Firms that guard depots, solar parks and housing estates want a driverless outdoor patrol robot to take over the night round. It drives a taught route, looks about by day and night, sends pictures by radio, and lets a passer-by call for help. We sell to security contractors, who run mixed fleets, push a dead machine home by hand and mend it in the yard. They compare it with a guard's wages, so it's a middle-priced product: cost matters, but a missed round matters more.

It works in rain, dust and sun, among people who lean, sit and push on it. Anyone must be able to stop it at once. It recharges from the yards' 24 V, 25 A chargers, plugged in by hand.

The maker is a general machinery firm with machining, fabrication, plastics and assembly, and suppliers for casting, moulding, forming, coating and electronics.

| Need | Target or limit |
|---|---|
| Volume | 100 a year |
| Speed | 6 km/h |
| Work on one charge | 10 h |
| Slopes | 10° without limit, 15° on short ramps; stands on both, dry or wet |
| Kerb edge | 50 mm, at travelling speed |
| Ground clearance, standing | at least 120 mm |
| Gate | 1,000 mm wide, also in a turn |
| Turning circle | within 6 m |
| Length; height | at most 1,600; 1,650 mm |
| Mass | at most 160 kg |
| Main cameras | at least 1,200 mm up; turn endlessly; tilt −20 to +90°; 70°/s; 0.5 kg spare payload |
| Push forward at 1.1 m height | 300 N |
| Push rearward on the front | 500 N |
| Person sitting on top | 800 N |
| Air | −25 to 55 °C |
| Electrical equipment | IP65 |

**Design reasoning**

I plan on a running mass of 133 kg. A count of the likely pieces comes nearer 145 kg, still an estimate, so I size the drive on 145. A 15° ramp then asks 145 × 9.81 × (sin 15° + 0.03 cos 15°) = 409 N, or 43 N m at each of two driven wheels of 210 mm radius. A long 10° slope asks 30 N m.

**Wheels, steering and slopes**

Skid steering would save the steering gear. But on a wheelbase of 930 mm, turning on the spot drags the tyres sideways against up to 0.7 × 1,422 × 0.465 = 463 N m, which wears them and spends the charge. So the front wheels steer and the rear ones drive.

The kerb sets the wheel size. A free wheel carrying 356 N needs about 300 N of push to roll over 50 mm at 210 mm radius; at 150 mm radius it would need 400 N. I take 16 x 6.50-8 tyres. Even so, two wheels square to a kerb ask about 600 N, more than the rear tyres can grip from rest. The robot needs its travelling speed, or an oblique approach.

One 24 V, 600 W motor drives a bought transaxle with 39:1 gearing and a differential. At 3,000 rpm the wheels turn at 77 rpm, which is 6 km/h. Each wheel gets 33.6 N m rated and 70 N m peak. Two separate motors would double the controllers and brakes. The price of the differential is that one slippery wheel limits both, in driving and in holding.

The steering motor gives 30 N m. Twisting two free wheels at standstill takes about 2 × 0.7 × 356 × 0.1 / √8 = 18 N m, for a tyre patch 100 mm wide. A crank and two tie rods turn the inner wheel by 28° and the outer by 22°.

Without springs, one wheel would hang in the air on rough ground and every kerb would reach the cameras. Each front wheel has two equal wishbones, 150 mm long, with 25 mm of travel each way. The transaxle rides in a welded trailing frame that swings 9° on a 246 mm arm. Four coil-over dampers carry rubber stops for the end of their stroke.

**A frame round the batteries**

Ten hours at a mean of 200 W take 2 kWh. Two 12.8 V, 200 Ah lithium iron phosphate batteries in series hold 5.1 kWh; the surplus covers slopes, cold and ageing. Their 40 kg stand low between the axles and slide out sideways once a hull side and the battery clamp are off.

A load-bearing shell would have to be cut open for that, so the frame carries everything. Its four main rails are 30 x 30 x 2 mm tube in 6063-T6, joined by laser-cut 5052 plates and TIG welded in a fixture. At 100 a year, tabs of sheet and sawn tube need no tooling beyond that fixture. Pivot holes are reamed after welding, because the heat moves them.

The hull is 3 mm ABS, thermoformed. Injection tools for shells a metre long would never be repaid at this volume. Forming asks for 3° of draft and rounded edges, and splits the body into hood, rear deck, two sides, tail and nose. The front screws that hold each side to the frame sit in 9 mm holes, so it can slide as it warms. Small fittings such as the tail door and the call button's bezel are printed in PA12.

I don't trust the hood alone with a sitter, so two 5 mm aluminium bows run beneath it from mast to lidar stand. With 400 N on each, 365 and 326 mm from its supports, the moment is 69 N m. Just ahead of the load, where the bow is only 45 mm deep, 58 N m make 34 MPa.

**Seeing and stopping**

A narrow pole has no room inside for cameras that look round and for their plugs. I use a 160 x 3 mm aluminium tube as mast, topped by a ring with four cameras and four infrared lamps. All cables rise inside. The tube's weak section is the 48 mm cable hole, 580 mm up: 300 N at 1,100 mm makes 156 N m there, under 5 MPa before the hole's stress raising.

The pan-tilt head must hold its aim without power. A belt drive would need a brake on each axis; a worm on a 50-tooth bronze wheel needs none. The stepper's 0.14 N m × 50 × 45% gives 3 N m, at 583 rpm for 70°/s. Tilt needs 0.5 × 9.81 × 0.09 = 0.44 N m for the payload and about 0.3 for the cameras, plus seal drag. A slip clutch protects the teeth from a hand: 950 N × 0.12 × 0.02 m × 2 faces = 4.5 N m, or 180 N at the teeth. A slip ring allows endless panning.

The head's body is sand-cast A356, because a barrel crossing a neck is wasteful to mill from solid; only its seats, faces and holes are machined. Shafts and hubs are turned, and the camera housings are sawn from profile.

Each of four stop buttons cuts drive, steering and head, and drops a spring brake. A single one on the tail, 236 mm up, would leave someone in front to the soft edge and the sensors, and nose, sides and tail end at 585 mm, too low for a standing person's hand. So both flanks of the mast carry a button at 900 mm, for people beside and behind the robot, and the front of the hood has one at 730 mm. On the round mast, a printed seat outside and a backing inside give each button flat faces. A soft edge on the bumper stops the drive too. From 0.1 m/s the robot runs 5 mm in the 50 ms that relay and brake take, then a little more on the level, and an estimated 32 mm in all down a wet 10° slope; the edge gives 40 mm. Down a wet 15° ramp neither edge nor button stops it until the front wheels have brakes too. At full speed the edge alone can't do it, so lidar and ultrasonic sensors must slow the robot first. The bumper is only 210 mm wide. Two low sensors, turned out by 30°, watch the wheel tracks. All these sensors act through software, so a fault could put a bare tyre over a foot or a child. A safety-rated outdoor laser scanner low on the nose, wired into the stop circuit, must cover the full width, with a field that shortens at low speed: 200 mm up, its beam meets a 15° ramp 200 / tan 15° = 746 mm past the foot, and a long field would halt the robot there. Its field, place beside the low sensors, use at 55 °C and price have to be worked out. Reversing, with only ultrasonic sensors behind, needs a safety-rated guard too.

**Cables, assembly and service**

Computers, controllers and router sit in one sealed box on rubber mounts. The computers hang under the lid, right below its heat sink: 40 W × an estimated 0.25 K/W is 10 K. The head parts at one keyed plug with a service loop, and tail, nose, rear deck and hull sides part at plugs of their own. The axle's cables hang in a loop between the frame and the drive motor.

The frame comes first, then axle, front suspension, batteries and box, mast, shells, lidar and hood. The mast's two stop buttons wait for the rear deck, which slides down over the tube. The bench-built head and the wheels go on last. A pull knob behind the tail door frees the brake, so that a dead robot can be pushed. Whether a hand can then steer it against the 100:1 gear has to be tried; if not, the crank needs a release.

**Check against the brief**

- Volume: met in the choice of processes. Cost: not costed; that has to be done before release.
- Speed: met, 6 km/h. Ten hours: met on paper, 5.1 against 2 kWh.
- Slopes: 15° ramps met in torque, 43 against 70 N m peak, and in dry grip, 409 / 687 N = 0.6 against 0.7; wet grip isn't shown and needs a test climb. 10° without limit is met on paper: 145 kg needs 30 N m, which the 28 of a 500 W drive would miss, so motor and transaxle are rated for 600 W: 28 × 600 / 500 = 33.6 N m. The allowed 160 kg would need 33.5, so weighing and a long climb at 55 °C have to confirm it. The motor gets its torque from a thickness of 108 mm and not from length, as its encoder ends 12 mm from the left wheel well's liner.
- Standing: only the rear wheels brake. Nose down I expect 15° dry but about 12° wet, so the wet target is missed. The front wheels need spring brakes too, freed by the same knob: four held wheels ask a grip of tan 15° = 0.27, and 12° on the rear pair alone already takes over 0.4. Still open are their room round the front hubs and the pull that one knob needs to free three brakes.
- Kerb: to be tested.
- Clearance: met, 140 mm under the bumper's bolt heads.
- Gate: met straight on, 790 mm wide, or about 910 with the wheels at full lock. In its tightest turn the robot sweeps a path about 980 mm wide. That leaves only 10 mm at each side for steering error, so there the gate isn't shown to be met: the error has to be measured, and the turn widened to suit.
- Turning circle: met, about 5.3 m over the tyres.
- Length: met, 1,405 mm. Height: met, 1,442 mm level and about 1,490 as the cameras tilt up.
- Mass: open. The estimate of 145 kg leaves nearly 15 kg for scanner, rear guard and front brakes, and only the scales can settle it.
- Cameras: met, axis at 1,360 mm, with the travel, speed and payload asked.
- Pushes and sitter: at most 34 MPa in mast and bows, against a yield of at least 160 MPa. With the push at the soft edge's top, the bumper's bend sees 500 × 53.5 mm over 875 mm³, or 31 MPa. The forward push can't tip the robot: 330 against 661 N m. But it leaves the braked rear tyres 356 N, or 249 N of grip, so the robot may slide until the front brakes are in. The deck plate under the mast, the welds and the plastic shells are to be tested.
- Heat, cold and IP65: to be tested. Sun makes bare ABS brittle, so the shells need an ASA cap layer or paint. The hull only sheds rain and is open below; box, head, batteries and outside units carry the seals.
- Charger: met in current, by a 25 A socket with an interlock. The chargers' plug and end voltage, 29.2 V for these batteries, have to be asked of the buyer.

One more weak spot. The worm's lead angle is 4.1° and its friction angle about 4.6° in grease. It locks at rest, but vibration may make it creep. A shake test must settle that; if it creeps, the motors need brakes.

The model that follows has neither the scanner, the rear guard nor the front brakes yet. All three hold up its release, for safety.

design.py (build123d, millimetres) builds the pieces and their assembly, and ends with product, the parts list, where each made piece names the folder of its shop programs. Its other words: bodies: what moves as one, the first standing still; joins: how the copies of a body hold; joints: a tree, each at 0 in the pose drawn; loops: pins that close a linkage; couples: gears, screws, belts and cables; rolls: how it runs on the floor; springs: their two ends; cables: drawn only; order: each copy with the way it comes from, and how far; show: about six seconds of the product at work; along: threaded on before the wire is fixed; yearly: how many are made in a year; spec: the ratings, loads, sizes and flows of such a product; drives: what moves each axis; tools: tool points with their payload; tolerances: datums, sizes and fits that matter, by piece. Part 1 of 6:

FILE: design.py
import functools
import math
from collections import namedtuple

from build123d import *

# x is the robot's right, y its way forward, z up; y = 0 lies on the rear axle.

# ---------------------------------------------------------------- main axes
WHEELBASE, TRACK, TYRE_R = 930, 630, 210
MAST_Y, TILT_Z = 95, 1360

SIDES = (-1, 1)
LOW = (Align.CENTER, Align.CENTER, Align.MIN)
RIGHT, AHEAD, UP = Vector(1, 0, 0), Vector(0, 1, 0), Vector(0, 0, 1)
LEFT, BACK, DOWN = -RIGHT, -AHEAD, -UP
PITCH = {3: 0.5, 4: 0.7, 5: 0.8, 6: 1, 8: 1.25, 10: 1.5, 16: 2, 35: 1}
CLEAR = {3: 3.4, 4: 4.5, 5: 5.5, 6: 6.6, 8: 9, 10: 11}
CLINCH = {4: (5.4, 7.9, 2), 5: (6.4, 8.7, 2), 6: (8.7, 11, 4)}  # shank, body, height
LEAD_IN = 0.7  # the chamfers that let the O-rings in
Drill = namedtuple("Drill", "at way d depth kind", defaults=[""])  # kind: tap, blind tap, ream, blind ream, blind, sink, seal


def sin(angle):
    return math.sin(math.radians(angle))


def cos(angle):
    return math.cos(math.radians(angle))


def tan(angle):
    return math.tan(math.radians(angle))


def level(z):
    return Plane.XY.offset(z)


def across(y):
    """The plane at y, drawn in x and z; it looks to the rear."""
    return Plane.XZ.offset(-y)


def along(x):
    """The plane at x, drawn in y and z; it looks to the right."""
    return Plane.YZ.offset(x)


def outline(corners, inset=0, plane=Plane.XY):
    """A face through corners (u, v) or (u, v, radius), counter-clockwise, drawn in by inset."""
    points = [Vector(*c[:2]) for c in corners]
    ends, edges = [], []
    for k, p in enumerate(points):
        a, b = (p - points[k - 1]).normalized(), (points[(k + 1) % len(points)] - p).normalized()
        turn = math.atan2(a.cross(b).Z, a.dot(b))
        inward = (Vector(-a.Y, a.X) + Vector(-b.Y, b.X)).normalized()
        p, way = p + inward * inset / math.cos(turn / 2), math.copysign(1, turn)
        r = corners[k][2] - way * inset if len(corners[k]) > 2 and corners[k][2] else 0
        run = max(r, 0) * abs(math.tan(turn / 2))
        ends.append((p - a * run, p + inward * way * r * (1 / math.cos(turn / 2) - 1) if r > 0 else None, p + b * run))
    for k, (start, middle, end) in enumerate(ends):
        if (start - ends[k - 1][2]).length > 1e-6:
            edges.append(Edge.make_line(ends[k - 1][2], start))
        if middle is not None:
            edges.append(Edge.make_three_point_arc(start, middle, end))
    return plane * Face(Wire(edges))


def both(half):
    """The corners of a symmetric outline from those of its right half."""
    return [*half, *((-c[0], *c[1:]) for c in reversed(half) if c[0])]


def box(x0, x1, y0, y1, z0, z1, mode=Mode.ADD):
    with Locations(((x0 + x1) / 2, (y0 + y1) / 2, (z0 + z1) / 2)):
        Box(abs(x1 - x0), abs(y1 - y0), abs(z1 - z0), mode=mode)


def rod(at, way, d, length, mode=Mode.ADD):
    with Locations(Plane(at, z_dir=way)):
        Cylinder(d / 2, length, align=LOW, mode=mode)


def bore(at, way, d, length):
    rod(at, way, d, length, Mode.SUBTRACT)


def drilled(holes):
    for h in holes:
        start, way = Vector(h.at), Vector(h.way).normalized()
        bore(start - way, way, h.d, h.depth + (1 if "blind" in h.kind else 2))
        if h.kind == "blind tap":
            bore(start, way, h.d - PITCH[h.d], h.depth + 3 * PITCH[h.d])
        if h.kind == "blind ream":
            bore(start, way, h.d - 0.2, h.depth + 2)
        if h.kind in ("sink", "seal"):  # for ISO 10642 heads, or to let an O-ring in
            head = 2.24 * int(h.d) if h.kind == "sink" else h.d + 2 * LEAD_IN
            with Locations(Plane(start - way, z_dir=way)):
                Cone(head / 2 + 1, 0, head / 2 + 1, align=LOW, mode=Mode.SUBTRACT)


def stepped(start, outside, inside=(), edge=0.5):
    """A turning profile of (radius, height) from steps (diameter, height where it ends), with chamfered corners."""
    def run(steps):
        return [p for (d, z), z0 in zip(steps, [start, *(z for _, z in steps)]) for p in (Vector(d / 2, z0), Vector(d / 2, z))]
    points, profile = run(outside) + run(inside or [(0, outside[-1][1])])[::-1], []
    for k in range(1, 2 * len(outside) - 1, 2):
        if 0 < abs(points[k].X - points[k + 1].X) < 0.1:  # a step this small is a short cone
            points[k], points[k + 1] = points[k] - Vector(0, 0.5), points[k + 1] + Vector(0, 0.5)
    for k, p in enumerate(points):
        a, b = p - points[k - 1], points[(k + 1) % len(points)] - p
        c = min(edge, a.length / 3, b.length / 3) if p.X and a.cross(b).Z > 0.5 * a.length * b.length else 0
        profile += [p - a.normalized() * c, p + b.normalized() * c] if c else [p]
    return [(round(p.X, 3), round(p.Y, 3)) for p in profile]


def turned(profile, mode=Mode.ADD):
    """Revolves a profile of (radius, height) or (radius, height, corner radius) about z."""
    revolve(outline(profile, plane=Plane.XZ), Axis.Z, mode=mode)


def oblong(w, h, r=0, u=0, v=0):
    return [(u + i * w / 2, v + j * h / 2, r) for i, j in ((-1, -1), (1, -1), (1, 1), (-1, 1))]


def place(point, way=UP, x=None):
    """A place whose z axis points along way."""
    return Plane(point, x_dir=x, z_dir=way).location


def circle_of(count, d, first=0):
    return [(d / 2 * cos(first + 360 * k / count), d / 2 * sin(first + 360 * k / count)) for k in range(count)]


def corners_of(w, h):
    return [(i * w / 2, j * h / 2) for j in SIDES for i in SIDES]


# ---------------------------------------------------------------- standard parts
def screw(d, length, head, socket=0):
    """head is the head's profile from its bearing face up; the shank points down."""
    tip = min(0.12 * d, 0.6)
    with BuildPart() as p:
        turned([(0, -length), (d / 2 - tip, -length), (d / 2, tip - length), *head, (0, head[-1][1])])
        if socket:
            with BuildSketch(level(head[-1][1])):
                RegularPolygon(socket / 2, 6, major_radius=False)
            extrude(amount=-0.35 * d, mode=Mode.SUBTRACT)
    return p.part


def make_cap_screw(d, length):
    r, key = {3: (2.75, 2.5), 4: (3.5, 3), 5: (4.25, 4), 6: (5, 5), 8: (6.5, 6)}[d]
    return screw(d, length, [(d / 2, 0), (r, 0), (r, 0.9 * d), (0.9 * r, d)], key)


def make_button_screw(d, length):
    r, key = {3: (2.85, 2), 4: (3.8, 2.5), 5: (4.75, 3), 6: (5.25, 4)}[d]
    return screw(d, length, [(d / 2, 0), (r, 0), (r, 0.08 * d), (0.8 * r, 0.35 * d), (0.48 * r, 0.55 * d)], key)


def make_sunk_screw(d, length):
    return screw(d, length, [(d / 2, -0.62 * d), (1.12 * d, 0)], 0.65 * d)


def make_set_screw(d, length):
    return screw(d, length, [(d / 2, 0)], d / 2)


def make_tapping_screw(d, length):
    with BuildPart() as p:
        turned([(0, -length), (0.1 * d, -length), (d / 2, 0.8 * d - length), (d / 2, 0), (0.95 * d, 0), (0.95 * d, 0.45 * d), (0.6 * d, 0.83 * d), (0, 0.83 * d)])
    return p.part


def make_shoulder_screw(length):
    """ISO 7379, 10 mm shoulder, M8: the shoulder ends at z = 0."""
    return screw(8, 13, [(4, 0), (4.98, 0), (4.98, length), (8, length), (8, length + 6.4), (7.4, length + 7)], 5)


def make_nut(d, flats, height, collar=0):
    with BuildPart() as p:
        extrude(outline(circle_of(6, flats / cos(30))), height)
        if collar:
            Cylinder(0.46 * flats, height + collar, align=LOW)
        bore((0, 0, -1), UP, d, height + collar + 2)
    return p.part


def make_hex_bolt(d, length):
    flats, height = {6: (10, 4), 8: (13, 5.3), 10: (16, 6.4)}[d]
    with BuildPart() as p:
        extrude(outline(circle_of(6, flats / cos(30))), height)
        turned([(0, -length), (d / 2 - 0.6, -length), (d / 2, 0.6 - length), (d / 2, 0), (0, 0)])
    return p.part


def make_round(start, outside, inside=(), edge=0):
    """Any plain round piece, from its steps."""
    with BuildPart() as p:
        turned(stepped(start, outside, inside, edge))
    return p.part


def make_ring(inside, outside, height, start=0):
    return make_round(start, [(outside, start + height)], [(inside, start + height)])


def make_o_ring(inside, cord):
    with BuildPart() as p:
        Torus((inside + cord) / 2, cord / 2)
    return p.part


def make_clinch_nut(d):
    shank, body, height = CLINCH[d]
    return make_round(-0.9, [(shank, 0), (body, height)], [(d, height)])


def make_bush():
    return make_round(-8, [(12, 0), (18, 1)], [(10.03, 1)])


def make_unit(w, d, h, holes=(), r=3):
    """A bought unit in a plain case, with tapped holes underneath."""
    with BuildPart() as p:
        extrude(outline(oblong(w, d, r)), h)
        for x, y in holes:
            bore((x, y, 0), UP, 4, 9)
    return p.part


def plate(corners, plane, thickness, cuts=(), holes=()):
    """A flat piece: cuts are outlines (lists) or round holes (u, v, d)."""
    with BuildPart() as p:
        extrude(outline(corners, plane=plane), thickness, plane.z_dir)
        for cut in cuts:
            if isinstance(cut, list):
                extrude(outline(cut, plane=plane), thickness, plane.z_dir, mode=Mode.SUBTRACT)
            else:
                bore(plane.from_local_coords((cut[0], cut[1], -1)), plane.z_dir, cut[2], thickness + 2)
        drilled(holes)
    return p.part


def folded(path, thickness, radius, plane):
    """The section of bent sheet whose middle follows path."""
    points = [Vector(p) for p in path]
    ways = [(b - a).normalized() for a, b in zip(points, points[1:])]
    left, right = [], []
    for p, a, b in zip(points, [ways[0], *ways], [*ways, ways[-1]]):
        side = (Vector(-a.Y, a.X) + Vector(-b.Y, b.X)) * (thickness / 2 / (1 + a.dot(b)))
        turn = a.cross(b).Z
        inner, outer = (radius, radius + thickness) if abs(turn) > 1e-6 else (0, 0)
        left.append((*tuple(p + side)[:2], inner if turn > 0 else outer))
        right.append((*tuple(p - side)[:2], outer if turn > 0 else inner))
    return outline(right + left[::-1], plane=plane)


def square_tube(size, wall, length, holes=()):
    """Lies along y from 0."""
    with BuildPart() as p:
        extrude(outline(oblong(size, size), plane=across(0)), length, AHEAD)
        extrude(outline(oblong(size, size), wall, across(0)), length, AHEAD, mode=Mode.SUBTRACT)
        drilled(holes)
    return p.part


# ---------------------------------------------------------------- catalogue units
ROD_END_D = 8  # bore in the ball (H7)
ROD_END_TH = 8  # thread
ROD_END_PITCH = 1.25  # thread pitch
ROD_END_B = 12  # ball width
ROD_END_C = 9  # eye width
ROD_END_HEAD = 24  # eye diameter
ROD_END_BALL = 15.88  # ball diameter
ROD_END_H = 42  # ball's centre to the end of the stud
ROD_END_TL = 25  # thread length


def make_rod_end_body():
    with BuildPart() as body:
        with Locations(Location((0, 0, 0), (90, 0, 0))):
            Cylinder(ROD_END_HEAD / 2, ROD_END_C)
        fillet(body.edges().filter_by(GeomType.CIRCLE), ROD_END_C * 0.15)
        with BuildSketch(Plane.XZ):  # half of the neck and stud, turned about z
            with BuildLine():
                Polyline((0, -ROD_END_BALL / 4 - ROD_END_HEAD / 4), (ROD_END_TH * 0.58, -ROD_END_BALL / 4 - ROD_END_HEAD / 4), (ROD_END_TH * 0.56, -ROD_END_HEAD / 2 - ROD_END_PITCH),
                         (ROD_END_TH / 2, ROD_END_TL - ROD_END_H), (ROD_END_TH / 2, ROD_END_PITCH - ROD_END_H), (ROD_END_TH / 2 - ROD_END_PITCH * 0.7, -ROD_END_H), (0, -ROD_END_H), close=True)
            make_face()
        revolve(axis=Axis.Z)
        with Locations(Location((0, ROD_END_C / 2, 0), (90, 0, 0)), Location((0, -ROD_END_C / 2, 0), (90, 0, 0))):
            Cylinder(ROD_END_BALL * 0.35 + ROD_END_HEAD * 0.15, ROD_END_C * 0.1, mode=Mode.SUBTRACT)  # the race lies a little below the eye's faces
        Sphere(ROD_END_BALL / 2 + 0.03, mode=Mode.SUBTRACT)
    return body.part


def make_rod_end_ball():
    with BuildPart() as ball:
        Sphere(ROD_END_BALL / 2)
        Box(ROD_END_BALL, ROD_END_B, ROD_END_BALL, mode=Mode.INTERSECT)
        with Locations(Location((0, 0, 0), (90, 0, 0))):
            Cylinder(ROD_END_D / 2, ROD_END_B, mode=Mode.SUBTRACT)
    return ball.part


STEPPER_NEMA_S = 35  # side of the square flange
STEPPER_NEMA_L = 34  # body length behind the flange's face
STEPPER_NEMA_P = 26  # pitch of the four screw holes
STEPPER_NEMA_HOLE = 3  # screw hole: thread's diameter (NEMA 8 to 17, tapped) or through hole (23, 34)
STEPPER_NEMA_DEEP = 4  # depth of the screw hole
STEPPER_NEMA_PILOT = 22  # centring boss's diameter
STEPPER_NEMA_PH = 2  # centring boss's height
STEPPER_NEMA_D = 5  # shaft diameter
STEPPER_NEMA_SL = 22  # shaft's length from the flange's face
STEPPER_NEMA_FLAT = 4.5  # from the flat, or the keyway's floor, to the shaft's far side; equal to D if round
STEPPER_NEMA_CUT = 5  # width of the flat or keyway
STEPPER_NEMA_CL = 15  # length of the flat or keyway from the shaft's end
STEPPER_NEMA_FRONT = 7  # front end cap's thickness
STEPPER_NEMA_REAR = 8  # rear end cap's thickness
STEPPER_NEMA_CH = 4  # chamfer of the four corners
STEPPER_NEMA_HEAD = 0  # room cut in the corners for screw heads, radius; 0 if the holes are tapped
STEPPER_NEMA_WIRE = 1.1  # lead's outer diameter


def stepper_nema_helper(top, tall):
    """A length of the body behind the flange, with room for the screw heads."""
    with BuildPart() as block:
        with Locations((0, 0, top - tall / 2)):
            Box(STEPPER_NEMA_S, STEPPER_NEMA_S, tall)
        chamfer(block.edges().filter_by(Axis.Z), STEPPER_NEMA_CH)
        if STEPPER_NEMA_HEAD:
            for a in (45, 135, 225, 315):
                with Locations(Location((0, 0, 0), (0, 0, a)) * Location((STEPPER_NEMA_P * 0.7071, 0, top - tall / 2))):
                    Cylinder(STEPPER_NEMA_HEAD, tall, mode=Mode.SUBTRACT)
                    Box(STEPPER_NEMA_S, 2 * STEPPER_NEMA_HEAD, tall, align=(Align.MIN, Align.CENTER, Align.CENTER), mode=Mode.SUBTRACT)
    return block.part


def make_stepper_nema_caps():
    with BuildPart() as caps:
        with Locations((0, 0, -STEPPER_NEMA_FRONT / 2)):
            Box(STEPPER_NEMA_S, STEPPER_NEMA_S, STEPPER_NEMA_FRONT)
        chamfer(caps.edges().filter_by(Axis.Z), STEPPER_NEMA_CH)
        with Locations((0, 0, STEPPER_NEMA_PH / 2)):
            Cylinder(STEPPER_NEMA_PILOT / 2, STEPPER_NEMA_PH)
        with Locations((0, 0, STEPPER_NEMA_PH)):
            Hole(STEPPER_NEMA_D / 2 + 0.1, STEPPER_NEMA_PH + STEPPER_NEMA_FRONT - 1)
            CounterBoreHole(STEPPER_NEMA_D / 2 + 0.1, STEPPER_NEMA_D * 0.9, 0.6, STEPPER_NEMA_PH + 1)  # shallow recess in front of the bearing
        with Locations(*[(x, y, 0) for x in (-STEPPER_NEMA_P / 2, STEPPER_NEMA_P / 2) for y in (-STEPPER_NEMA_P / 2, STEPPER_NEMA_P / 2)]):
            Hole(STEPPER_NEMA_HOLE / 2, STEPPER_NEMA_DEEP)
        add(stepper_nema_helper(STEPPER_NEMA_REAR - STEPPER_NEMA_L, STEPPER_NEMA_REAR))
        with Locations((0, -STEPPER_NEMA_S / 2, STEPPER_NEMA_REAR * 0.6 - STEPPER_NEMA_L)):
            Box(4 * STEPPER_NEMA_WIRE + 1.5, 4, STEPPER_NEMA_WIRE + 1.5, mode=Mode.SUBTRACT)  # where the leads come out
        if not STEPPER_NEMA_HEAD:
            with Locations(*[(x, y, -STEPPER_NEMA_L + 0.6) for x in (-STEPPER_NEMA_P / 2, STEPPER_NEMA_P / 2) for y in (-STEPPER_NEMA_P / 2, STEPPER_NEMA_P / 2)]):
                Cylinder((STEPPER_NEMA_S - STEPPER_NEMA_P) / 4, 1.2, mode=Mode.SUBTRACT)  # the case screws' heads lie in these
    return caps.part


def make_stepper_nema_stator():
    return stepper_nema_helper(-STEPPER_NEMA_FRONT, STEPPER_NEMA_L - STEPPER_NEMA_FRONT - STEPPER_NEMA_REAR)


def make_stepper_nema_shaft():
    low = 1.2 - STEPPER_NEMA_FRONT
    with BuildPart() as shaft:
        with Locations((0, 0, (STEPPER_NEMA_SL + low) / 2)):
            Cylinder(STEPPER_NEMA_D / 2, STEPPER_NEMA_SL - low)
        chamfer(shaft.edges().group_by(Axis.Z)[-1], 0.06 * STEPPER_NEMA_D)
        if STEPPER_NEMA_FLAT < STEPPER_NEMA_D:
            with Locations((0, STEPPER_NEMA_FLAT - STEPPER_NEMA_D / 2, STEPPER_NEMA_SL - STEPPER_NEMA_CL / 2)):
                Box(STEPPER_NEMA_CUT, STEPPER_NEMA_D, STEPPER_NEMA_CL, align=(Align.CENTER, Align.MIN, Align.CENTER), mode=Mode.SUBTRACT)
    return shaft.part


def make_stepper_nema_leads():
    with BuildPart() as leads:  # the first 12 mm of about 300
        with Locations(*[Location((k * STEPPER_NEMA_WIRE * 1.05, -STEPPER_NEMA_S / 2 - 5, STEPPER_NEMA_REAR * 0.6 - STEPPER_NEMA_L), (90, 0, 0)) for k in (-1.5, -0.5, 0.5, 1.5)]):
            Cylinder(STEPPER_NEMA_WIRE / 2, 14)
    return leads.part


EMERGENCY_STOP_D = 22  # threaded body in the hole
EMERGENCY_STOP_COLLAR = 29.5  # collar diameter
EMERGENCY_STOP_COLLAR_H = 11  # collar height
EMERGENCY_STOP_HEAD = 30  # mushroom head diameter
EMERGENCY_STOP_HEAD_H = 19  # head height
EMERGENCY_STOP_RISE = 39  # head's top above the panel, without a key
EMERGENCY_STOP_TRAVEL = 5  # travel to the latch
EMERGENCY_STOP_KEY_D = 0  # lock barrel in the head, 0 for twist release
EMERGENCY_STOP_PANEL = 2  # panel thickness that it is drawn for
EMERGENCY_STOP_MAX_PANEL = 5  # thickest panel
EMERGENCY_STOP_NUT = 29  # fixing ring diameter
EMERGENCY_STOP_NUT_H = 6  # fixing ring height
EMERGENCY_STOP_DEEP = 47  # depth behind the panel's front, without solder tabs
EMERGENCY_STOP_BLOCK_W = 10  # width of one contact block
EMERGENCY_STOP_BLOCK_L = 38  # length of the contact blocks
EMERGENCY_STOP_BLOCKS = 2  # contact blocks side by side
EMERGENCY_STOP_SCREW = 5.5  # head of a terminal screw, turned from behind (0: solder tabs)
EMERGENCY_STOP_TERM_W = 0  # solder tab's width (0: screw terminals)
EMERGENCY_STOP_TERM_T = 0  # solder tab's thickness
EMERGENCY_STOP_TERM_L = 0  # solder tab's length


def make_emergency_stop_body():
    with BuildPart() as body:
        Cylinder(EMERGENCY_STOP_COLLAR / 2, EMERGENCY_STOP_COLLAR_H, align=(Align.CENTER, Align.CENTER, Align.MIN))
        fillet(body.edges().group_by(Axis.Z)[-1], 1.2)
        Cylinder(EMERGENCY_STOP_D / 2, EMERGENCY_STOP_MAX_PANEL + EMERGENCY_STOP_NUT_H + 2, rotation=(180, 0, 0), align=(Align.CENTER, Align.CENTER, Align.MIN))
        with Locations((0, 0, EMERGENCY_STOP_COLLAR_H)):
            Cylinder(0.41 * EMERGENCY_STOP_D + 0.15, 2 * EMERGENCY_STOP_TRAVEL + 2, mode=Mode.SUBTRACT)  # the head's stem slides here
    return body.part


def make_emergency_stop_head():
    with BuildPart() as head:
        with Locations((0, 0, EMERGENCY_STOP_RISE - EMERGENCY_STOP_HEAD_H / 2)):
            Cylinder(EMERGENCY_STOP_HEAD / 2, EMERGENCY_STOP_HEAD_H)
        fillet(head.edges().group_by(Axis.Z)[-1], 0.5 * EMERGENCY_STOP_HEAD_H)
        fillet(head.edges().group_by(Axis.Z)[0], 1.5)
        with Locations((0, 0, EMERGENCY_STOP_COLLAR_H - 0.8)):
            Cylinder(0.41 * EMERGENCY_STOP_D, EMERGENCY_STOP_RISE - EMERGENCY_STOP_COLLAR_H - 2, align=(Align.CENTER, Align.CENTER, Align.MIN))
        if EMERGENCY_STOP_KEY_D:
            with Locations((0, 0, EMERGENCY_STOP_RISE - 1)):
                Cylinder(EMERGENCY_STOP_KEY_D / 2, 5, align=(Align.CENTER, Align.CENTER, Align.MIN))
            with Locations((0, 0, EMERGENCY_STOP_RISE + 4)):
                Box(2, 0.55 * EMERGENCY_STOP_KEY_D, 6, mode=Mode.SUBTRACT)  # keyway
        else:
            with BuildSketch(Plane.XY.offset(EMERGENCY_STOP_RISE)):  # arrows that show the way to turn
                for a in (0, 120, 240):
                    SlotArc(CenterArc((0, 0), 0.19 * EMERGENCY_STOP_HEAD, a, 60), 0.035 * EMERGENCY_STOP_HEAD)
                    with Locations(Location((0.19 * EMERGENCY_STOP_HEAD * math.cos(math.radians(a)), 0.19 * EMERGENCY_STOP_HEAD * math.sin(math.radians(a)), 0), (0, 0, a + 30))):
                        RegularPolygon(0.07 * EMERGENCY_STOP_HEAD, 3)
            extrude(amount=-0.7, mode=Mode.SUBTRACT)
    return head.part


def make_emergency_stop_nut():
    with BuildPart() as nut:
        with Locations((0, 0, -EMERGENCY_STOP_PANEL - EMERGENCY_STOP_NUT_H / 2)):
            Cylinder(EMERGENCY_STOP_NUT / 2, EMERGENCY_STOP_NUT_H)
            with PolarLocations(EMERGENCY_STOP_NUT / 2, 12):
                Cylinder(0.05 * EMERGENCY_STOP_NUT, EMERGENCY_STOP_NUT_H, mode=Mode.SUBTRACT)
            Cylinder(EMERGENCY_STOP_D / 2, EMERGENCY_STOP_NUT_H, mode=Mode.SUBTRACT)
    return nut.part


def make_emergency_stop_contacts():
    top = -EMERGENCY_STOP_MAX_PANEL - EMERGENCY_STOP_NUT_H - 2
    with BuildPart() as contacts:
        with Locations((0, 0, top - 3)):
            Box(EMERGENCY_STOP_COLLAR, EMERGENCY_STOP_COLLAR, 6)  # coupling on the body's end
        fillet(contacts.edges().filter_by(Axis.Z), 2)
        with Locations((0, 0, (top - 6 - EMERGENCY_STOP_DEEP) / 2)):
            with GridLocations(EMERGENCY_STOP_BLOCK_W, 0, EMERGENCY_STOP_BLOCKS, 1):
                Box(EMERGENCY_STOP_BLOCK_W - 0.3, EMERGENCY_STOP_BLOCK_L, EMERGENCY_STOP_DEEP + top - 6)
        if EMERGENCY_STOP_SCREW:
            with GridLocations(EMERGENCY_STOP_BLOCK_W, EMERGENCY_STOP_BLOCK_L, EMERGENCY_STOP_BLOCKS, 2):
                with Locations((0, 0, 8 - EMERGENCY_STOP_DEEP)):
                    Box(4.5, 12, 4.5, mode=Mode.SUBTRACT)  # the wire goes in at the block's end
            with GridLocations(EMERGENCY_STOP_BLOCK_W, EMERGENCY_STOP_BLOCK_L - 10, EMERGENCY_STOP_BLOCKS, 2):
                with Locations((0, 0, -EMERGENCY_STOP_DEEP)):
                    Cylinder(EMERGENCY_STOP_SCREW / 2 + 0.5, 6, mode=Mode.SUBTRACT)
                with Locations((0, 0, 2.2 - EMERGENCY_STOP_DEEP)):
                    Cylinder(EMERGENCY_STOP_SCREW / 2, 2.4)  # terminal screw, sunk
                with Locations((0, 0, 1 - EMERGENCY_STOP_DEEP)):
                    Box(EMERGENCY_STOP_SCREW, 1, 1.6, mode=Mode.SUBTRACT)
        else:
            with Locations((0, 0, -EMERGENCY_STOP_DEEP - EMERGENCY_STOP_TERM_L / 2)):
                with GridLocations(EMERGENCY_STOP_BLOCK_W, EMERGENCY_STOP_BLOCK_L - 1.6 * EMERGENCY_STOP_TERM_W, EMERGENCY_STOP_BLOCKS, 2):
                    Box(EMERGENCY_STOP_TERM_W, EMERGENCY_STOP_TERM_T, EMERGENCY_STOP_TERM_L)
    return contacts.part


# ---------------------------------------------------------------- skin
WALL, DRAFT, EDGE_R, CREASE_R, SEAM = 3, 3, 7, 4, 0.6
BELLY_Z, SILL_Z, BAND_Z, BAND_TOP, BRIM_Z = 155, 200, 497, 590, 616
HULL_TOP, HULL_GAP = BAND_TOP - 5, 1.5  # the brim's seal lies on the hull's edge; the gaps at tail and nose take 1 mm of growth at 55 C
WAIST_Y, TAIL_SEAM, NOSE_SEAM, HOOD_SEAM = 470, 25, 1020, 150
TAIL_Y, NOSE_Y = -158, 1135
PLAN = both([(172, TAIL_Y, 130), (308, -15, 220), (368, WAIST_Y, 2200), (308, 955, 150), (195, NOSE_Y, 150)])
HUMP_FOOT = both([(112, -110, 110), (228, 5, 200), (298, WAIST_Y, 1500), (250, 895, 130), (130, 1035, 150)])
HUMP_TOP = both([(75, -70, 80), (168, 25, 150), (218, WAIST_Y, 1300), (178, 835, 100), (95, 950, 110)])
HUMP_Z, CROWN_R, SHOULDER_R, ROOT_R, BRIM_R = 820, 1000, 28, 36, 14
RIDGE = [(-220, 716), (-60, 720), (100, 738), (300, 770), (480, 791), (700, 800), (900, 795), (1100, 778)]
WELL_X, LAND_X = 190, 322
PANEL_Z, PANEL_TOP, PANEL_FOOT, PANEL_HEAD, PANEL_PROUD = 234, 490, 180, 305, 17
FLANK = [(TAIL_SEAM - 30, BAND_Z), (130, BAND_Z, 60), (290, BELLY_Z + 6, 25), (619, BELLY_Z + 6, 25), (781, BAND_Z, 30),  # the front arch clears the tyre at full lock and bump
         (NOSE_SEAM + 30, BAND_Z), (NOSE_SEAM + 30, BAND_TOP + 30), (TAIL_SEAM - 30, BAND_TOP + 30)]
COLUMN_Y, COLUMN_X, SHIELD_Y = -112, 174, -138
SHIELD = both([(62, 285, 20), (122, 420, 40), (122, BAND_Z + 20)])
DOOR_W, DOOR_H, DOOR_Z = 154, 100, 432
CHIN_Y, CHIN_X, CHIN_Z = 1075, 140, 205
COLLAR_D, DOME_Y, DOME_Z, AERIAL_Y, AERIAL_Z, FIN_Z = 184, 460, 802, -46, 727, 804
PROW_X, PROW_Y = 62, -143
FIN_FOOT = both([(40, 614, 6), (60, 790, 200), (60, 886, 54)])
FIN_PAD = both([(45, 607, 9), (65, 790, 200), (65, 891, 59)])


def panel_shape(top=0, side=0, foot=0):
    slope = (PANEL_HEAD - PANEL_FOOT) / (PANEL_TOP - PANEL_Z)
    low, high = PANEL_FOOT + slope * foot - side, PANEL_HEAD - slope * top - side
    return [(WAIST_Y - low, PANEL_Z + foot, 9), (WAIST_Y + low, PANEL_Z + foot, 9), (WAIST_Y + high, PANEL_TOP - top, 9), (WAIST_Y - high, PANEL_TOP - top, 9)]


def drafted(corners, inset, near, far, draft=DRAFT):
    """A body from the plane near to the plane far that widens by the draft."""
    depth = (far.origin - near.origin).length
    return Solid.make_loft([outline(corners, inset, near).outer_wire(), outline(corners, inset - depth * tan(draft), far).outer_wire()], True)


def band(inset, z0=0, z1=BAND_TOP + 30):
    return Solid.extrude(outline(PLAN, inset, level(z0)), (0, 0, z1 - z0))


def barrel(*rows):
    """The plan's outline lofted through rows of (height, inset)."""
    return Solid.make_loft([outline(PLAN, inset, level(z)).outer_wire() for z, inset in rows], True)


def creases(part, keep):
    """The edges where faces meet at an angle, and whose middle passes keep."""
    faces = {}
    for face in part.faces():
        for edge in face.edges():
            faces.setdefault(edge, []).append(face)
    return [e for e, f in faces.items() if len(f) == 2 and keep(e @ 0.5) and f[0].normal_at(e @ 0.5).dot(f[1].normal_at(e @ 0.5)) < cos(8)]


def plinth(corners, top, inset, foot=BRIM_Z - 10, draft=DRAFT, edge=CREASE_R):
    """A flat-topped rise in the hood."""
    with BuildPart(mode=Mode.PRIVATE) as p:
        add(drafted(corners, inset * (1 - sin(draft)) / cos(draft), level(top - inset), level(foot), draft))
        fillet(p.edges().group_by(Axis.Z)[-1], edge - inset)
    return p.part


@functools.cache
def flank_body(inset):
    """The right side of the hull, solid, inset from its skin."""
    base = WELL_X - 15
    with BuildPart(mode=Mode.PRIVATE) as p:
        add(drafted(FLANK, inset, along(360), along(base)))
        add(barrel((SILL_Z - 60 + 0.4 * inset, inset + 54), (SILL_Z + 0.4 * inset, inset), (BAND_TOP + 60, inset)), mode=Mode.INTERSECT)
        fillet(creases(p.part, lambda m: m.X > base + 100 and m.Z < BAND_Z + 10 and TAIL_SEAM - 10 < m.Y < NOSE_SEAM + 10), EDGE_R - inset)
        whole = p.edges()
        with BuildPart(mode=Mode.SUBTRACT) as recess:
            add(drafted(panel_shape(16, 18, 14), -inset, along(LAND_X - inset), along(380)))
            fillet(recess.edges().group_by(Axis.X)[0], CREASE_R + inset)
        fillet([e for e in creases(p.part, lambda m: m.X > LAND_X + 6) if e not in whole], CREASE_R + 1 - inset)
    return p.part


@functools.cache
def panel_body(inset):
    with BuildPart(mode=Mode.PRIVATE) as p:
        sides = [(y, z) for y, z, _ in panel_shape(-40, -12, -4)], [(y, z) for y, z, _ in panel_shape(-40, 14, 4)]
        loft([outline(sides[0], inset * 1.07, along(315)), outline(sides[1], inset * 1.07, along(372))], ruled=True)
        crest = PANEL_TOP - 26 - 0.3 * inset
        add(barrel((SILL_Z, inset - PANEL_PROUD), (crest, inset - PANEL_PROUD), (crest + 100, inset - PANEL_PROUD + 65)), mode=Mode.INTERSECT)
        fillet(creases(p.part, lambda m: m.X > 316), CREASE_R - inset)
    return p.part


def band_end(inset, tip, base):
    """The band round one end of the hull, drawn toward the tip."""
    with BuildPart(mode=Mode.PRIVATE) as p:
        add(drafted(oblong(800, 120, v=BAND_Z + 60), inset, across(tip), across(base)))
        add(band(inset, z1=BAND_TOP + 60), mode=Mode.INTERSECT)
        fillet(creases(p.part, lambda m: m.Z < BAND_Z + 10 and abs(m.Y - base) > 1), EDGE_R - inset)
    return p.part


@functools.cache
def tail_body(inset):
    base = TAIL_SEAM + 15
    with BuildPart(mode=Mode.PRIVATE) as p:
        add(band_end(inset, TAIL_Y - 5, base))
        with BuildPart() as column:
            add(drafted(both([(COLUMN_X, BELLY_Z + 5, 24), (COLUMN_X, BAND_Z + 30)]), inset, across(COLUMN_Y + inset), across(base)))
            fillet(creases(column.part, lambda m: m.Y < COLUMN_Y + 10 and m.Z < BAND_Z), 18 - inset)
        with BuildPart() as shield:
            loft([outline(SHIELD, inset * 0.4, across(SHIELD_Y + inset)), outline(SHIELD, inset * 0.4 - 30, across(SHIELD_Y + 29 + inset))], ruled=True)
            fillet(creases(shield.part, lambda m: m.Y < SHIELD_Y + 5 and m.Z < BAND_Z), 8 - inset)
        add(drafted(oblong(DOOR_W, DOOR_H, 8, v=DOOR_Z), -inset, across(COLUMN_Y + inset), across(SHIELD_Y - 1)), mode=Mode.SUBTRACT)
        fillet(creases(p.part, lambda m: abs(m.Y - SHIELD_Y - inset) < 0.1 and abs(m.X) < DOOR_W / 2 + 6 and abs(m.Z - DOOR_Z) < DOOR_H / 2 + 6), CREASE_R + 0.5 - inset)
    return p.part


@functools.cache
def nose_body(inset):
    base = NOSE_SEAM - 15
    with BuildPart(mode=Mode.PRIVATE) as p:
        add(band_end(inset, NOSE_Y + 5, base))
        with BuildPart() as chin:
            add(drafted(both([(CHIN_X - 30, CHIN_Z, 25), (CHIN_X, 395, 40), (CHIN_X + 55, BAND_Z + 30)]), inset, across(CHIN_Y - inset), across(base)))
            fillet(creases(chin.part, lambda m: m.Y > CHIN_Y - 10 and m.Z < BAND_Z), 15 - inset)
    return p.part


@functools.cache
def hump_body(inset):
    """Hood and rear deck as one solid, inset from their skin."""
    base = BAND_TOP - 15
    drop = CROWN_R - math.sqrt(CROWN_R**2 - 400**2)
    with BuildPart(mode=Mode.PRIVATE) as p:
        loft([outline(HUMP_FOOT, inset * 0.69, level(BRIM_Z - inset)), outline(HUMP_TOP, inset * 1.07, level(HUMP_Z))], ruled=True)
        arcs = [Edge.make_three_point_arc((-400, y, z - drop - inset), (0, y, z - inset), (400, y, z - drop - inset)) for y, z in RIDGE]
        roof = Face.make_surface_from_array_of_points([[a @ (k / 8) for k in range(9)] for a in arcs], 0.02)
        add(Solid.extrude(roof, (0, 0, 200)), mode=Mode.SUBTRACT)
        fillet(creases(p.part, lambda m: m.Z > BRIM_Z + 20), SHOULDER_R - inset)
        with BuildPart() as brim:
            extrude(outline(PLAN, inset - 4, level(base)), BRIM_Z - inset - base, taper=DRAFT)
            fillet(brim.edges().group_by(Axis.Z)[-1], BRIM_R - inset)
        fillet(creases(p.part, lambda m: abs(m.Z - BRIM_Z + inset) < 0.1), ROOT_R + inset)
    return p.part


@functools.cache
def hood_body(inset):
    with BuildPart(mode=Mode.PRIVATE) as p:
        add(hump_body(inset))
        # the plinths slope so that the sheet follows them
        add(plinth(FIN_PAD, FIN_Z, inset, 775, 55, 12))
        add(plinth(oblong(166, 166, 83, v=DOME_Y), DOME_Z, inset, 765, 55, 12))
    return p.part


@functools.cache
def deck_body(inset):
    with BuildPart(mode=Mode.PRIVATE) as p:
        add(hump_body(inset))
        prow_tip = PROW_Y + (AERIAL_Z - BRIM_Z) * tan(DRAFT)
        add(plinth(oblong(2 * PROW_X - 6, 190, 6, v=prow_tip + 95), AERIAL_Z, inset))
    return p.part


# ---------------------------------------------------------------- frame: aluminium, welded in a fixture with a gauge block in each fork
TUBE, TUBE_WALL, PLATE = 30, 2, 6
RAIL_X, RAIL_Z, KEEL_X, KEEL_Z, BEAM_Z = 110, 500, 85, 175, 165
RAIL_TOP, RAIL_FOOT = RAIL_Z + TUBE / 2, RAIL_Z - TUBE / 2
END_PLATE, BULKHEAD, BAY = 4, 4, 350
RAIL_START, RAIL_END = COLUMN_Y + WALL + END_PLATE, CHIN_Y - WALL - END_PLATE
BAY_START, BAY_END, TRAY_Z = WAIST_Y - BAY / 2, WAIST_Y + BAY / 2, KEEL_Z + TUBE / 2 + 3
TOWER = 100  # over both suspension plates
TOWER_Y, BEAM_END = WHEELBASE - TOWER / 2, 1110
TOWER_WEB_W, TOWER_WEB_T, TOWER_WEB_Z = 2 * KEEL_X + TUBE, 4, BEAM_Z + TUBE / 2
BRACE_X, BRACE_T, BRACE_FOOT, BRACE_SNIPE = KEEL_X + (TUBE - TUBE_WALL) / 2, 5, 32, 5  # over the lower rail's outer wall; the snipes clear the frame's welds
DECK_Z = RAIL_TOP + PLATE
HULL_SCREWS = [(WAIST_Y + s * 204, z) for s in SIDES for z in (378, 432)]
MOUNTS = [(x, WAIST_Y + 10 + y) for x, y in corners_of(2 * RAIL_X, 370)]
BELLY_SCREWS = [(x, WAIST_Y + y) for x, y in corners_of(2 * KEEL_X, 280)]
BELLY_PLATE_Z = KEEL_Z - TUBE / 2 - 3  # under the heads of its rivet nuts
BUMPER_BOLTS = (1055, 1092)
MAST_BOLTS = [(x, MAST_Y + y) for x, y in circle_of(6, 186, 30)]
POSTS = [(s * x, y) for s in SIDES for x, y in ((290, 105), (202, -78))]
CLAMP_X, ROD_SLEEVE = 186, 9  # 3 mm of room beside each battery; sleeves keep the threads off their cases
LINER_T, LINER_SCREWS = 2, [(163, 92), (163, 118)]
PIVOT_D = 10.05  # reamed, for the 10 mm shoulder screws

# front suspension and steering
ARM_X, ARM_LENGTH, ARM_Z, ARM_SWING = 50, 150, (TYRE_R - 48, TYRE_R + 48), 9.5
OUTER_X, KINGPIN_X, FORK = ARM_X + ARM_LENGTH, 245, 28
DAMPER_LENGTH, STROKE, FRONT_LEAN, REAR_RISE = 190, 21, 33, 42
FRONT_EYE = (185, 293)
FRONT_TOP = (FRONT_EYE[0] - DAMPER_LENGTH * sin(FRONT_LEAN), FRONT_EYE[1] + DAMPER_LENGTH * cos(FRONT_LEAN))
CRANK_Y, CRANK_LENGTH, CRANK_PIN, CRANK_SWING, TIE_X, LEVER = 750, 85, 16, 27.5, 225, 8
TIE_Y, TIE_Z, SHELF_Z = CRANK_Y + CRANK_LENGTH, TYRE_R + LEVER / 2 + 1.6 + 6, 256
GEAR_MOTOR_SCREWS = [(x, CRANK_Y + y) for x, y in circle_of(4, 52, 45)]

# rear suspension
SWING_X, SWING_Y, SWING_Z, SWING = 130, 246, 170, 9
REAR_EYE, CROSS_Y, CROSS_Z = (105, 222), 110, 172
REAR_TOP = (REAR_EYE[0] + DAMPER_LENGTH * cos(REAR_RISE), REAR_EYE[1] + DAMPER_LENGTH * sin(REAR_RISE))
AXLE_BOLTS = [(48, TYRE_R + s * 20) for s in SIDES]
DRIVE_Y, DRIVE_Z, RELEASE_LEVER, RELEASE_LEAN = 15, 308, (74, 0, 160), 30
RELEASE_STOP, RELEASE_CABLE = 30, 5  # the Bowden cable's sheath is held this far from the lever

RAIL_HOLES = [Drill((0, y - RAIL_START, TUBE / 2), DOWN, 9, TUBE_WALL) for x, y in MOUNTS if x > 0]
KEEL_HOLES = [Drill((0, y - BAY_START + BULKHEAD, -TUBE / 2), UP, 9, TUBE_WALL) for x, y in BELLY_SCREWS if x > 0]
BEAM_HOLES = [Drill((0, y - TOWER_Y, TUBE / 2), DOWN, 9, TUBE) for y in BUMPER_BOLTS]
KEEL_LENGTH = TOWER_Y - BAY_START + BULKHEAD


def make_upper_rail():
    return square_tube(TUBE, TUBE_WALL, RAIL_END - RAIL_START, RAIL_HOLES)


def make_lower_rail():
    return square_tube(TUBE, TUBE_WALL, KEEL_LENGTH, KEEL_HOLES)


def make_front_beam():
    return square_tube(TUBE, TUBE_WALL, BEAM_END - TOWER_Y, BEAM_HOLES)


def make_bulkhead():
    """The front one, about the middle of the battery bay; its flanges carry the hull."""
    y, x, tip = BAY / 2 + BULKHEAD / 2, LAND_X - WALL - BULKHEAD / 2, 219
    foot, notch = KEEL_Z - TUBE / 2, TUBE / 2 + 0.2
    face = both([(KEEL_X - notch, foot), (KEEL_X - notch, KEEL_Z + notch), (KEEL_X + notch, KEEL_Z + notch), (KEEL_X + notch, foot),
                 (180, foot, 10), (180, 230, 20), (290, 360, 10), (340, 360), (340, 450), (170, 450, 10), (150, RAIL_FOOT)])
    with BuildPart() as p:
        extrude(folded([(-x, tip), (-x, y), (x, y), (x, tip)], BULKHEAD, 5, Plane.XY), RAIL_FOOT, UP)
        extrude(outline(face, plane=across(0)), tip + 1, AHEAD, mode=Mode.INTERSECT)
        extrude(outline(oblong(130, 100, 20, v=410), plane=across(0)), tip, AHEAD, mode=Mode.SUBTRACT)
        for s in SIDES:
            bore((s * 225, 0, 395), AHEAD, 60, tip)
            for hy, z in HULL_SCREWS[2:]:
                bore((s * (x - 5), hy - WAIST_Y, z), RIGHT * s, CLINCH[6][0], 10)
    return p.part


def make_suspension_plate():
    pivots = [(s * x, z, PIVOT_D) for s in SIDES for x, z in [(ARM_X, ARM_Z[0]), (ARM_X, ARM_Z[1]), FRONT_TOP]]
    shape = both([(106, 142, 8), (106, 200, 20), (80, 250, 30), (80, 330, 40), (132, 440, 20), (132, RAIL_FOOT)])
    return plate(shape, across(PLATE), PLATE, [*pivots, oblong(TUBE + 0.4, TUBE + 0.4, v=BEAM_Z), both([(40, 300, 15), (40, 450, 15)])])


def make_tower_web():
    """Lies on the front beam and boxes the two suspension plates, so that a blow on one wheel passes into the lower rails."""
    return plate(oblong(TOWER_WEB_W, TOWER - 2 * PLATE, v=WHEELBASE), level(TOWER_WEB_Z), TOWER_WEB_T)


def make_frame_brace():
    """The diagonal from the lower rail at the front bulkhead to the upper rail at the tower; it makes the rails work as a truss."""
    def end(y, z, s):
        return [(y, z + s * BRACE_FOOT), (y, z + s * BRACE_SNIPE), (y + s * BRACE_SNIPE, z), (y + s * BRACE_FOOT, z)]
    return plate(end(BAY_END + BULKHEAD, KEEL_Z + TUBE / 2, 1) + end(TOWER_Y, RAIL_FOOT, -1), along(-BRACE_T / 2), BRACE_T)


TAIL_SCREWS = [(x, DOOR_Z + z) for x, z in corners_of(128, 74)]
ISOLATOR_X, SOCKET_X, LOCK_X = -40, 4, 45
KEEPER_X = LOCK_X + 1.5  # the lock's cam swings to the right as the door opens
RELEASE_X, RELEASE_Z = -18, 402  # the knob that frees the brake by hand
NOSE_SCREWS = [(x, 420 + z) for x, z in corners_of(70, 110)]
HEADLAMPS = [(s * 85, 440) for s in SIDES]


def make_tail_plate():
    cuts = [(x, z, CLINCH[5][0]) for x, z in TAIL_SCREWS] + [(ISOLATOR_X, DOOR_Z, 22.3), (SOCKET_X, DOOR_Z, 22.3), (RELEASE_X, RELEASE_Z, 12.3), oblong(22, 8, 3, KEEPER_X, DOOR_Z)]
    return plate(both([(85, 380, 10), (132, 470, 10), (132, RAIL_TOP)]), across(RAIL_START), END_PLATE, cuts + [(s * RAIL_X, RAIL_Z, 10) for s in SIDES])


def make_nose_plate():
    cuts = [(x, z, CLINCH[5][0]) for x, z in NOSE_SCREWS] + [(x, z, 36) for x, z in HEADLAMPS]
    return plate(both([(70, 345, 10), (118, 410, 10), (132, RAIL_TOP + 6, 3)]), across(RAIL_END + END_PLATE), END_PLATE, cuts + [(s * RAIL_X, RAIL_Z, 10) for s in SIDES])


LINER_HOLES = [Drill((s * x, y, RAIL_TOP), UP, 5, PLATE, "tap") for s in SIDES for x, y in LINER_SCREWS]


def make_mast_deck():
    shape = both([(218, -95, 12), (218, -60, 10), (140, -45, 15), (140, 70, 15), (306, 86, 12), (306, 124, 12), (140, 140, 15), (140, 204, 15)])
    cuts = [(x, y, CLEAR[8]) for x, y in MAST_BOLTS] + [(x, y, CLEAR[6]) for x, y in POSTS]
    return plate(shape, level(RAIL_TOP), PLATE, [*cuts, (0, MAST_Y, 120), oblong(150, 56, 15, v=-48)], LINER_HOLES)


def make_steering_shelf():
    cuts = [(x, y, CLEAR[5]) for x, y in GEAR_MOTOR_SCREWS] + [(0, CRANK_Y, 36.3)] + [(s * CRANK_PIN, TIE_Y, 17) for s in SIDES]
    return plate(both([(60, BAY_END + BULKHEAD), (60, CRANK_Y + 40, 20), (36, TIE_Y + 15, 20), (36, TOWER_Y)]), level(SHELF_Z - PLATE), PLATE, cuts)


def swing_cheek(top, cuts=()):
    """A rib behind the rear bulkhead from keel to rail, with the pivots of swing arm and damper."""
    wall, (y, z) = BAY_START - BULKHEAD, REAR_TOP
    shape = [(SWING_Y - 16, SWING_Z - 16, 14), (wall, KEEL_Z - 13), (wall, RAIL_FOOT), *top, (y - 28, z + 6, 20), (wall - 24, z - 50, 20), (wall - 24, SWING_Z + 50, 20), (SWING_Y - 16, SWING_Z + 12, 12)]
    return plate(shape, along(-PLATE / 2), PLATE, [(SWING_Y, SWING_Z, PIVOT_D), (y, z, PIVOT_D), *cuts])


def make_outer_cheek():
    return swing_cheek([(BAY_START - BULKHEAD - 24, RAIL_FOOT)])


def make_inner_cheek():
    """Runs back under the rail as a brace for the mast."""
    return swing_cheek([(10, RAIL_FOOT), (10, RAIL_FOOT - 8)], [[(85, 463, 5), (250, 372, 12), (250, 463, 10)]])


def make_battery_tray():
    cuts = [(s * CLAMP_X, WAIST_Y, CLINCH[6][0]) for s in SIDES] + [oblong(90, 220, 20, v=WAIST_Y)]
    return plate(both([(178, BAY_START), (178, WAIST_Y - 50), (CLAMP_X + 17, WAIST_Y - 20, 8), (CLAMP_X + 17, WAIST_Y + 20, 8), (178, WAIST_Y + 50), (178, BAY_END)]), level(TRAY_Z - 3), 3, cuts)


def make_belly_plate():
    return plate(oblong(2 * WELL_X - 6, BAY - 10, 10, v=WAIST_Y), level(BELLY_PLATE_Z), 2, [(x, y, CLEAR[6]) for x, y in BELLY_SCREWS])


# The stand carries the lidar, the front of the hood, the fan, the loudspeaker and the braking resistor.
STAND_Y, STAND_L, STAND_T, STAND_TOP = 786, 84, 3, 770
STAND_X, LIDAR_FLOOR = RAIL_X + STAND_T / 2, STAND_TOP + PLATE

FAN, FAN_T, FAN_BORE, FAN_Z, FAN_SCREWS = 120, 25, 114, 698, corners_of(105, 105)
SPEAKER_AT, SPEAKER_SCREWS = place((STAND_X, STAND_Y + 48, 690), RIGHT, UP), [(s * 30, 0) for s in SIDES]
RESISTOR_AT, RESISTOR_SCREWS = place((-STAND_X, STAND_Y + 48, 635), LEFT, UP), [(s * 95, 0) for s in SIDES]
WEDGE_SCREWS, LIDAR_LEAD = [(x, 820 + y) for x, y in corners_of(52, 44)], (0, 847, 14)
# Two bows run from mast to stand under the hood's crown and the rim of the dome's plinth, and carry a sitter
BOW_X, BOW_T, BOW_SCREW_Z, BOW_TAB, BOW_CUSHION = 83.5, 5, 680, (730, 755), 5
BOW_TOP = [(190, 741.5), (280, 756), (375, 769), (420, 785), (DOME_Y, 791), (510, 782), (600, 787), (690, 789), (750, 789)]


def make_lidar_stand():
    y, tip = STAND_Y + STAND_T / 2, STAND_Y + STAND_L
    with BuildPart() as p:
        extrude(folded([(-RAIL_X, tip), (-RAIL_X, y), (RAIL_X, y), (RAIL_X, tip)], STAND_T, STAND_T, level(RAIL_TOP)), STAND_TOP - RAIL_TOP, UP)
        extrude(outline(oblong(180, 80, 15, v=RAIL_TOP + 60), plane=across(STAND_Y)), STAND_T, AHEAD, mode=Mode.SUBTRACT)
        bore((0, STAND_Y, FAN_Z), AHEAD, FAN_BORE, STAND_T)
        for x, z in FAN_SCREWS:
            bore((x, STAND_Y, FAN_Z + z), AHEAD, CLEAR[4], STAND_T)
        for s in SIDES:
            extrude(outline(oblong(BOW_T + 1.5, BOW_TAB[1] - BOW_TAB[0] + 0.5, 0, s * BOW_X, sum(BOW_TAB) / 2 + 0.25), plane=across(STAND_Y)), STAND_T, AHEAD, mode=Mode.SUBTRACT)
        for at, screws in ((SPEAKER_AT, SPEAKER_SCREWS), (RESISTOR_AT, RESISTOR_SCREWS)):
            for u, v in screws:
                bore((at * Pos(u, v, 0)).position, -at.z_axis.direction, CLEAR[4], STAND_T)
    return p.part


def make_lidar_shelf():
    return plate(oblong(2 * STAND_X + 10, STAND_L + 6, 5, v=STAND_Y + STAND_L / 2), level(STAND_TOP), PLATE, [LIDAR_LEAD, *[(x, y, CLEAR[4]) for x, y in WEDGE_SCREWS]])


def make_hood_bow():
    """Its tab lies in a slot of the stand, and its fork is clamped to the mast; with that screw slack it draws out, for the box's lid."""
    back, z, slot, tip = MAST_Y - 12, BOW_SCREW_Z, CLEAR[6] / 2, STAND_Y + STAND_T + 5
    shape = [(back, z - 16, 4), (150, z - 16, 30), (250, 705, 80), (DOME_Y, 738, 300), (STAND_Y - 30, BOW_TAB[0]), (tip, BOW_TAB[0], 2), (tip, BOW_TAB[1], 2),
             (STAND_Y - 8, BOW_TAB[1], 3), (STAND_Y - 20, BOW_TOP[-1][1], 8), *BOW_TOP[::-1], (150, z + 22, 20), (back, z + 16, 4),
             (back, z + slot), (MAST_Y + 14, z + slot, slot), (MAST_Y + 14, z - slot, slot), (back, z - slot)]
    return plate(shape, along(-BOW_T / 2), BOW_T)


def make_bow_cushion():
    """A sponge channel on the bow's edge, drawn a little into the hood."""
    with BuildPart() as p:
        extrude(outline([(y, z - BOW_CUSHION) for y, z in BOW_TOP] + [(y, z + BOW_CUSHION) for y, z in BOW_TOP[::-1]], plane=along(0)), BOW_T / 2 + 2, both=True)
        extrude(outline([(y, z - 2 * BOW_CUSHION) for y, z in BOW_TOP] + BOW_TOP[::-1], plane=along(0)), BOW_T / 2, both=True, mode=Mode.SUBTRACT)
    return p.part


def make_fan():
    with BuildPart() as p:
        extrude(outline(oblong(FAN, FAN, 6)), FAN_T)
        bore((0, 0, 0), UP, FAN_BORE, FAN_T)
        Cylinder(22, FAN_T - 1, align=LOW)
        with PolarLocations(0, 2, 45, 180):
            Box(FAN_BORE + 2, 5, FAN_T, align=LOW)
        for z in (0, FAN_T - 1.6):  # the guards' rings
            for d in range(54, FAN_BORE, 14):
                turned(stepped(z, [(d + 1.6, z + 1.6)], [(d - 1.6, z + 1.6)], 0))
        for x, y in FAN_SCREWS:
            bore((x, y, 0), UP, 4, FAN_T)
    return p.part


BUMPER_W, BUMPER_T, BUMPER_Y, BUMPER_Z, BUMPER_H = 210, 5, 1135, BEAM_Z - TUBE / 2, 48
# The bumper is narrow and the tyres are bare; the low sonars, toed out over the wheel tracks, slow the robot to 0.1 m/s, and halt it for what stands in a track.
# Relay and brake act in 50 ms, so it stops in 7 mm on the level, and down 10 degrees in 17 mm dry and 32 wet; the edge gives 40.
EDGE_DEEP, EDGE_H, EDGE_Z, EDGE_LEAD_X, EDGE_SCREWS = 60, 50, BUMPER_Z + 26, 26, [(s * 75, 0) for s in SIDES]


def make_bumper():
    with BuildPart() as p:
        y, z = BUMPER_Y - BUMPER_T / 2, BUMPER_Z - BUMPER_T / 2
        extrude(folded([(1035, z), (y, z), (y, BUMPER_Z + BUMPER_H)], BUMPER_T, 6, along(-BUMPER_W / 2)), BUMPER_W, RIGHT)
        fillet(p.edges().filter_by(Axis.Y).group_by(Axis.Z)[-1], 15)
        for y in BUMPER_BOLTS:
            bore((0, y, 0), UP, CLEAR[8], BUMPER_Z + 1)
        for x, d in [(EDGE_LEAD_X, 14), *((x, CLEAR[5]) for x, _ in EDGE_SCREWS)]:
            bore((x, BUMPER_Y, EDGE_Z), BACK, d, BUMPER_T)
    return p.part


def make_safety_edge():
    """z = 0 is its back."""
    with BuildPart() as p:
        extrude(outline([(-EDGE_H / 2, 0), (EDGE_H / 2, 0), (EDGE_H / 2, EDGE_DEEP, 22), (-EDGE_H / 2, EDGE_DEEP, 22)], plane=along(-BUMPER_W / 2)), BUMPER_W, RIGHT)
        for x, y in EDGE_SCREWS:
            bore((x, y, 0), UP, 5, 10)
    return p.part


CRUSH_PROFILE = stepped(0, [(18, TUBE - 2 * TUBE_WALL - 0.4)], [(CLEAR[8], TUBE - 2 * TUBE_WALL - 0.4)])


def make_crush_sleeve():
    return lathe_piece(CRUSH_PROFILE)


BATTERY, TERMINAL = (178, 344, 245), (50, 135)
CLAMP_W, CLAMP_T, CLAMP_L, FUSE_SCREWS = 25, 12, 2 * CLAMP_X + 28, [s * 30 for s in SIDES]
DIODE_X, DIODE_SCREWS = -66, [s * 18 for s in SIDES]
# The fuses hang on a bracket at the clamp's right end and face the hatch behind the side panel
FUSE_X, FUSE_Z, FUSE_BRACKET_T, FUSE_BRACKET_W, FUSE_BRACKET_SCREWS = 231, 362, 3, 80, (148, 168)
CLAMP_Z = TRAY_Z + BATTERY[2]
CLAMP_HOLES = ([Drill((s * CLAMP_X, 0, CLAMP_T), DOWN, CLEAR[6], CLAMP_T) for s in SIDES]
               + [Drill((x, 0, CLAMP_T), DOWN, 4, CLAMP_T, "tap") for x in [*FUSE_BRACKET_SCREWS, *(DIODE_X + x for x in DIODE_SCREWS)]])
PAD_T = 3.5  # soft foam with a slippery film on its face, squeezed to 3 between battery and bulkhead
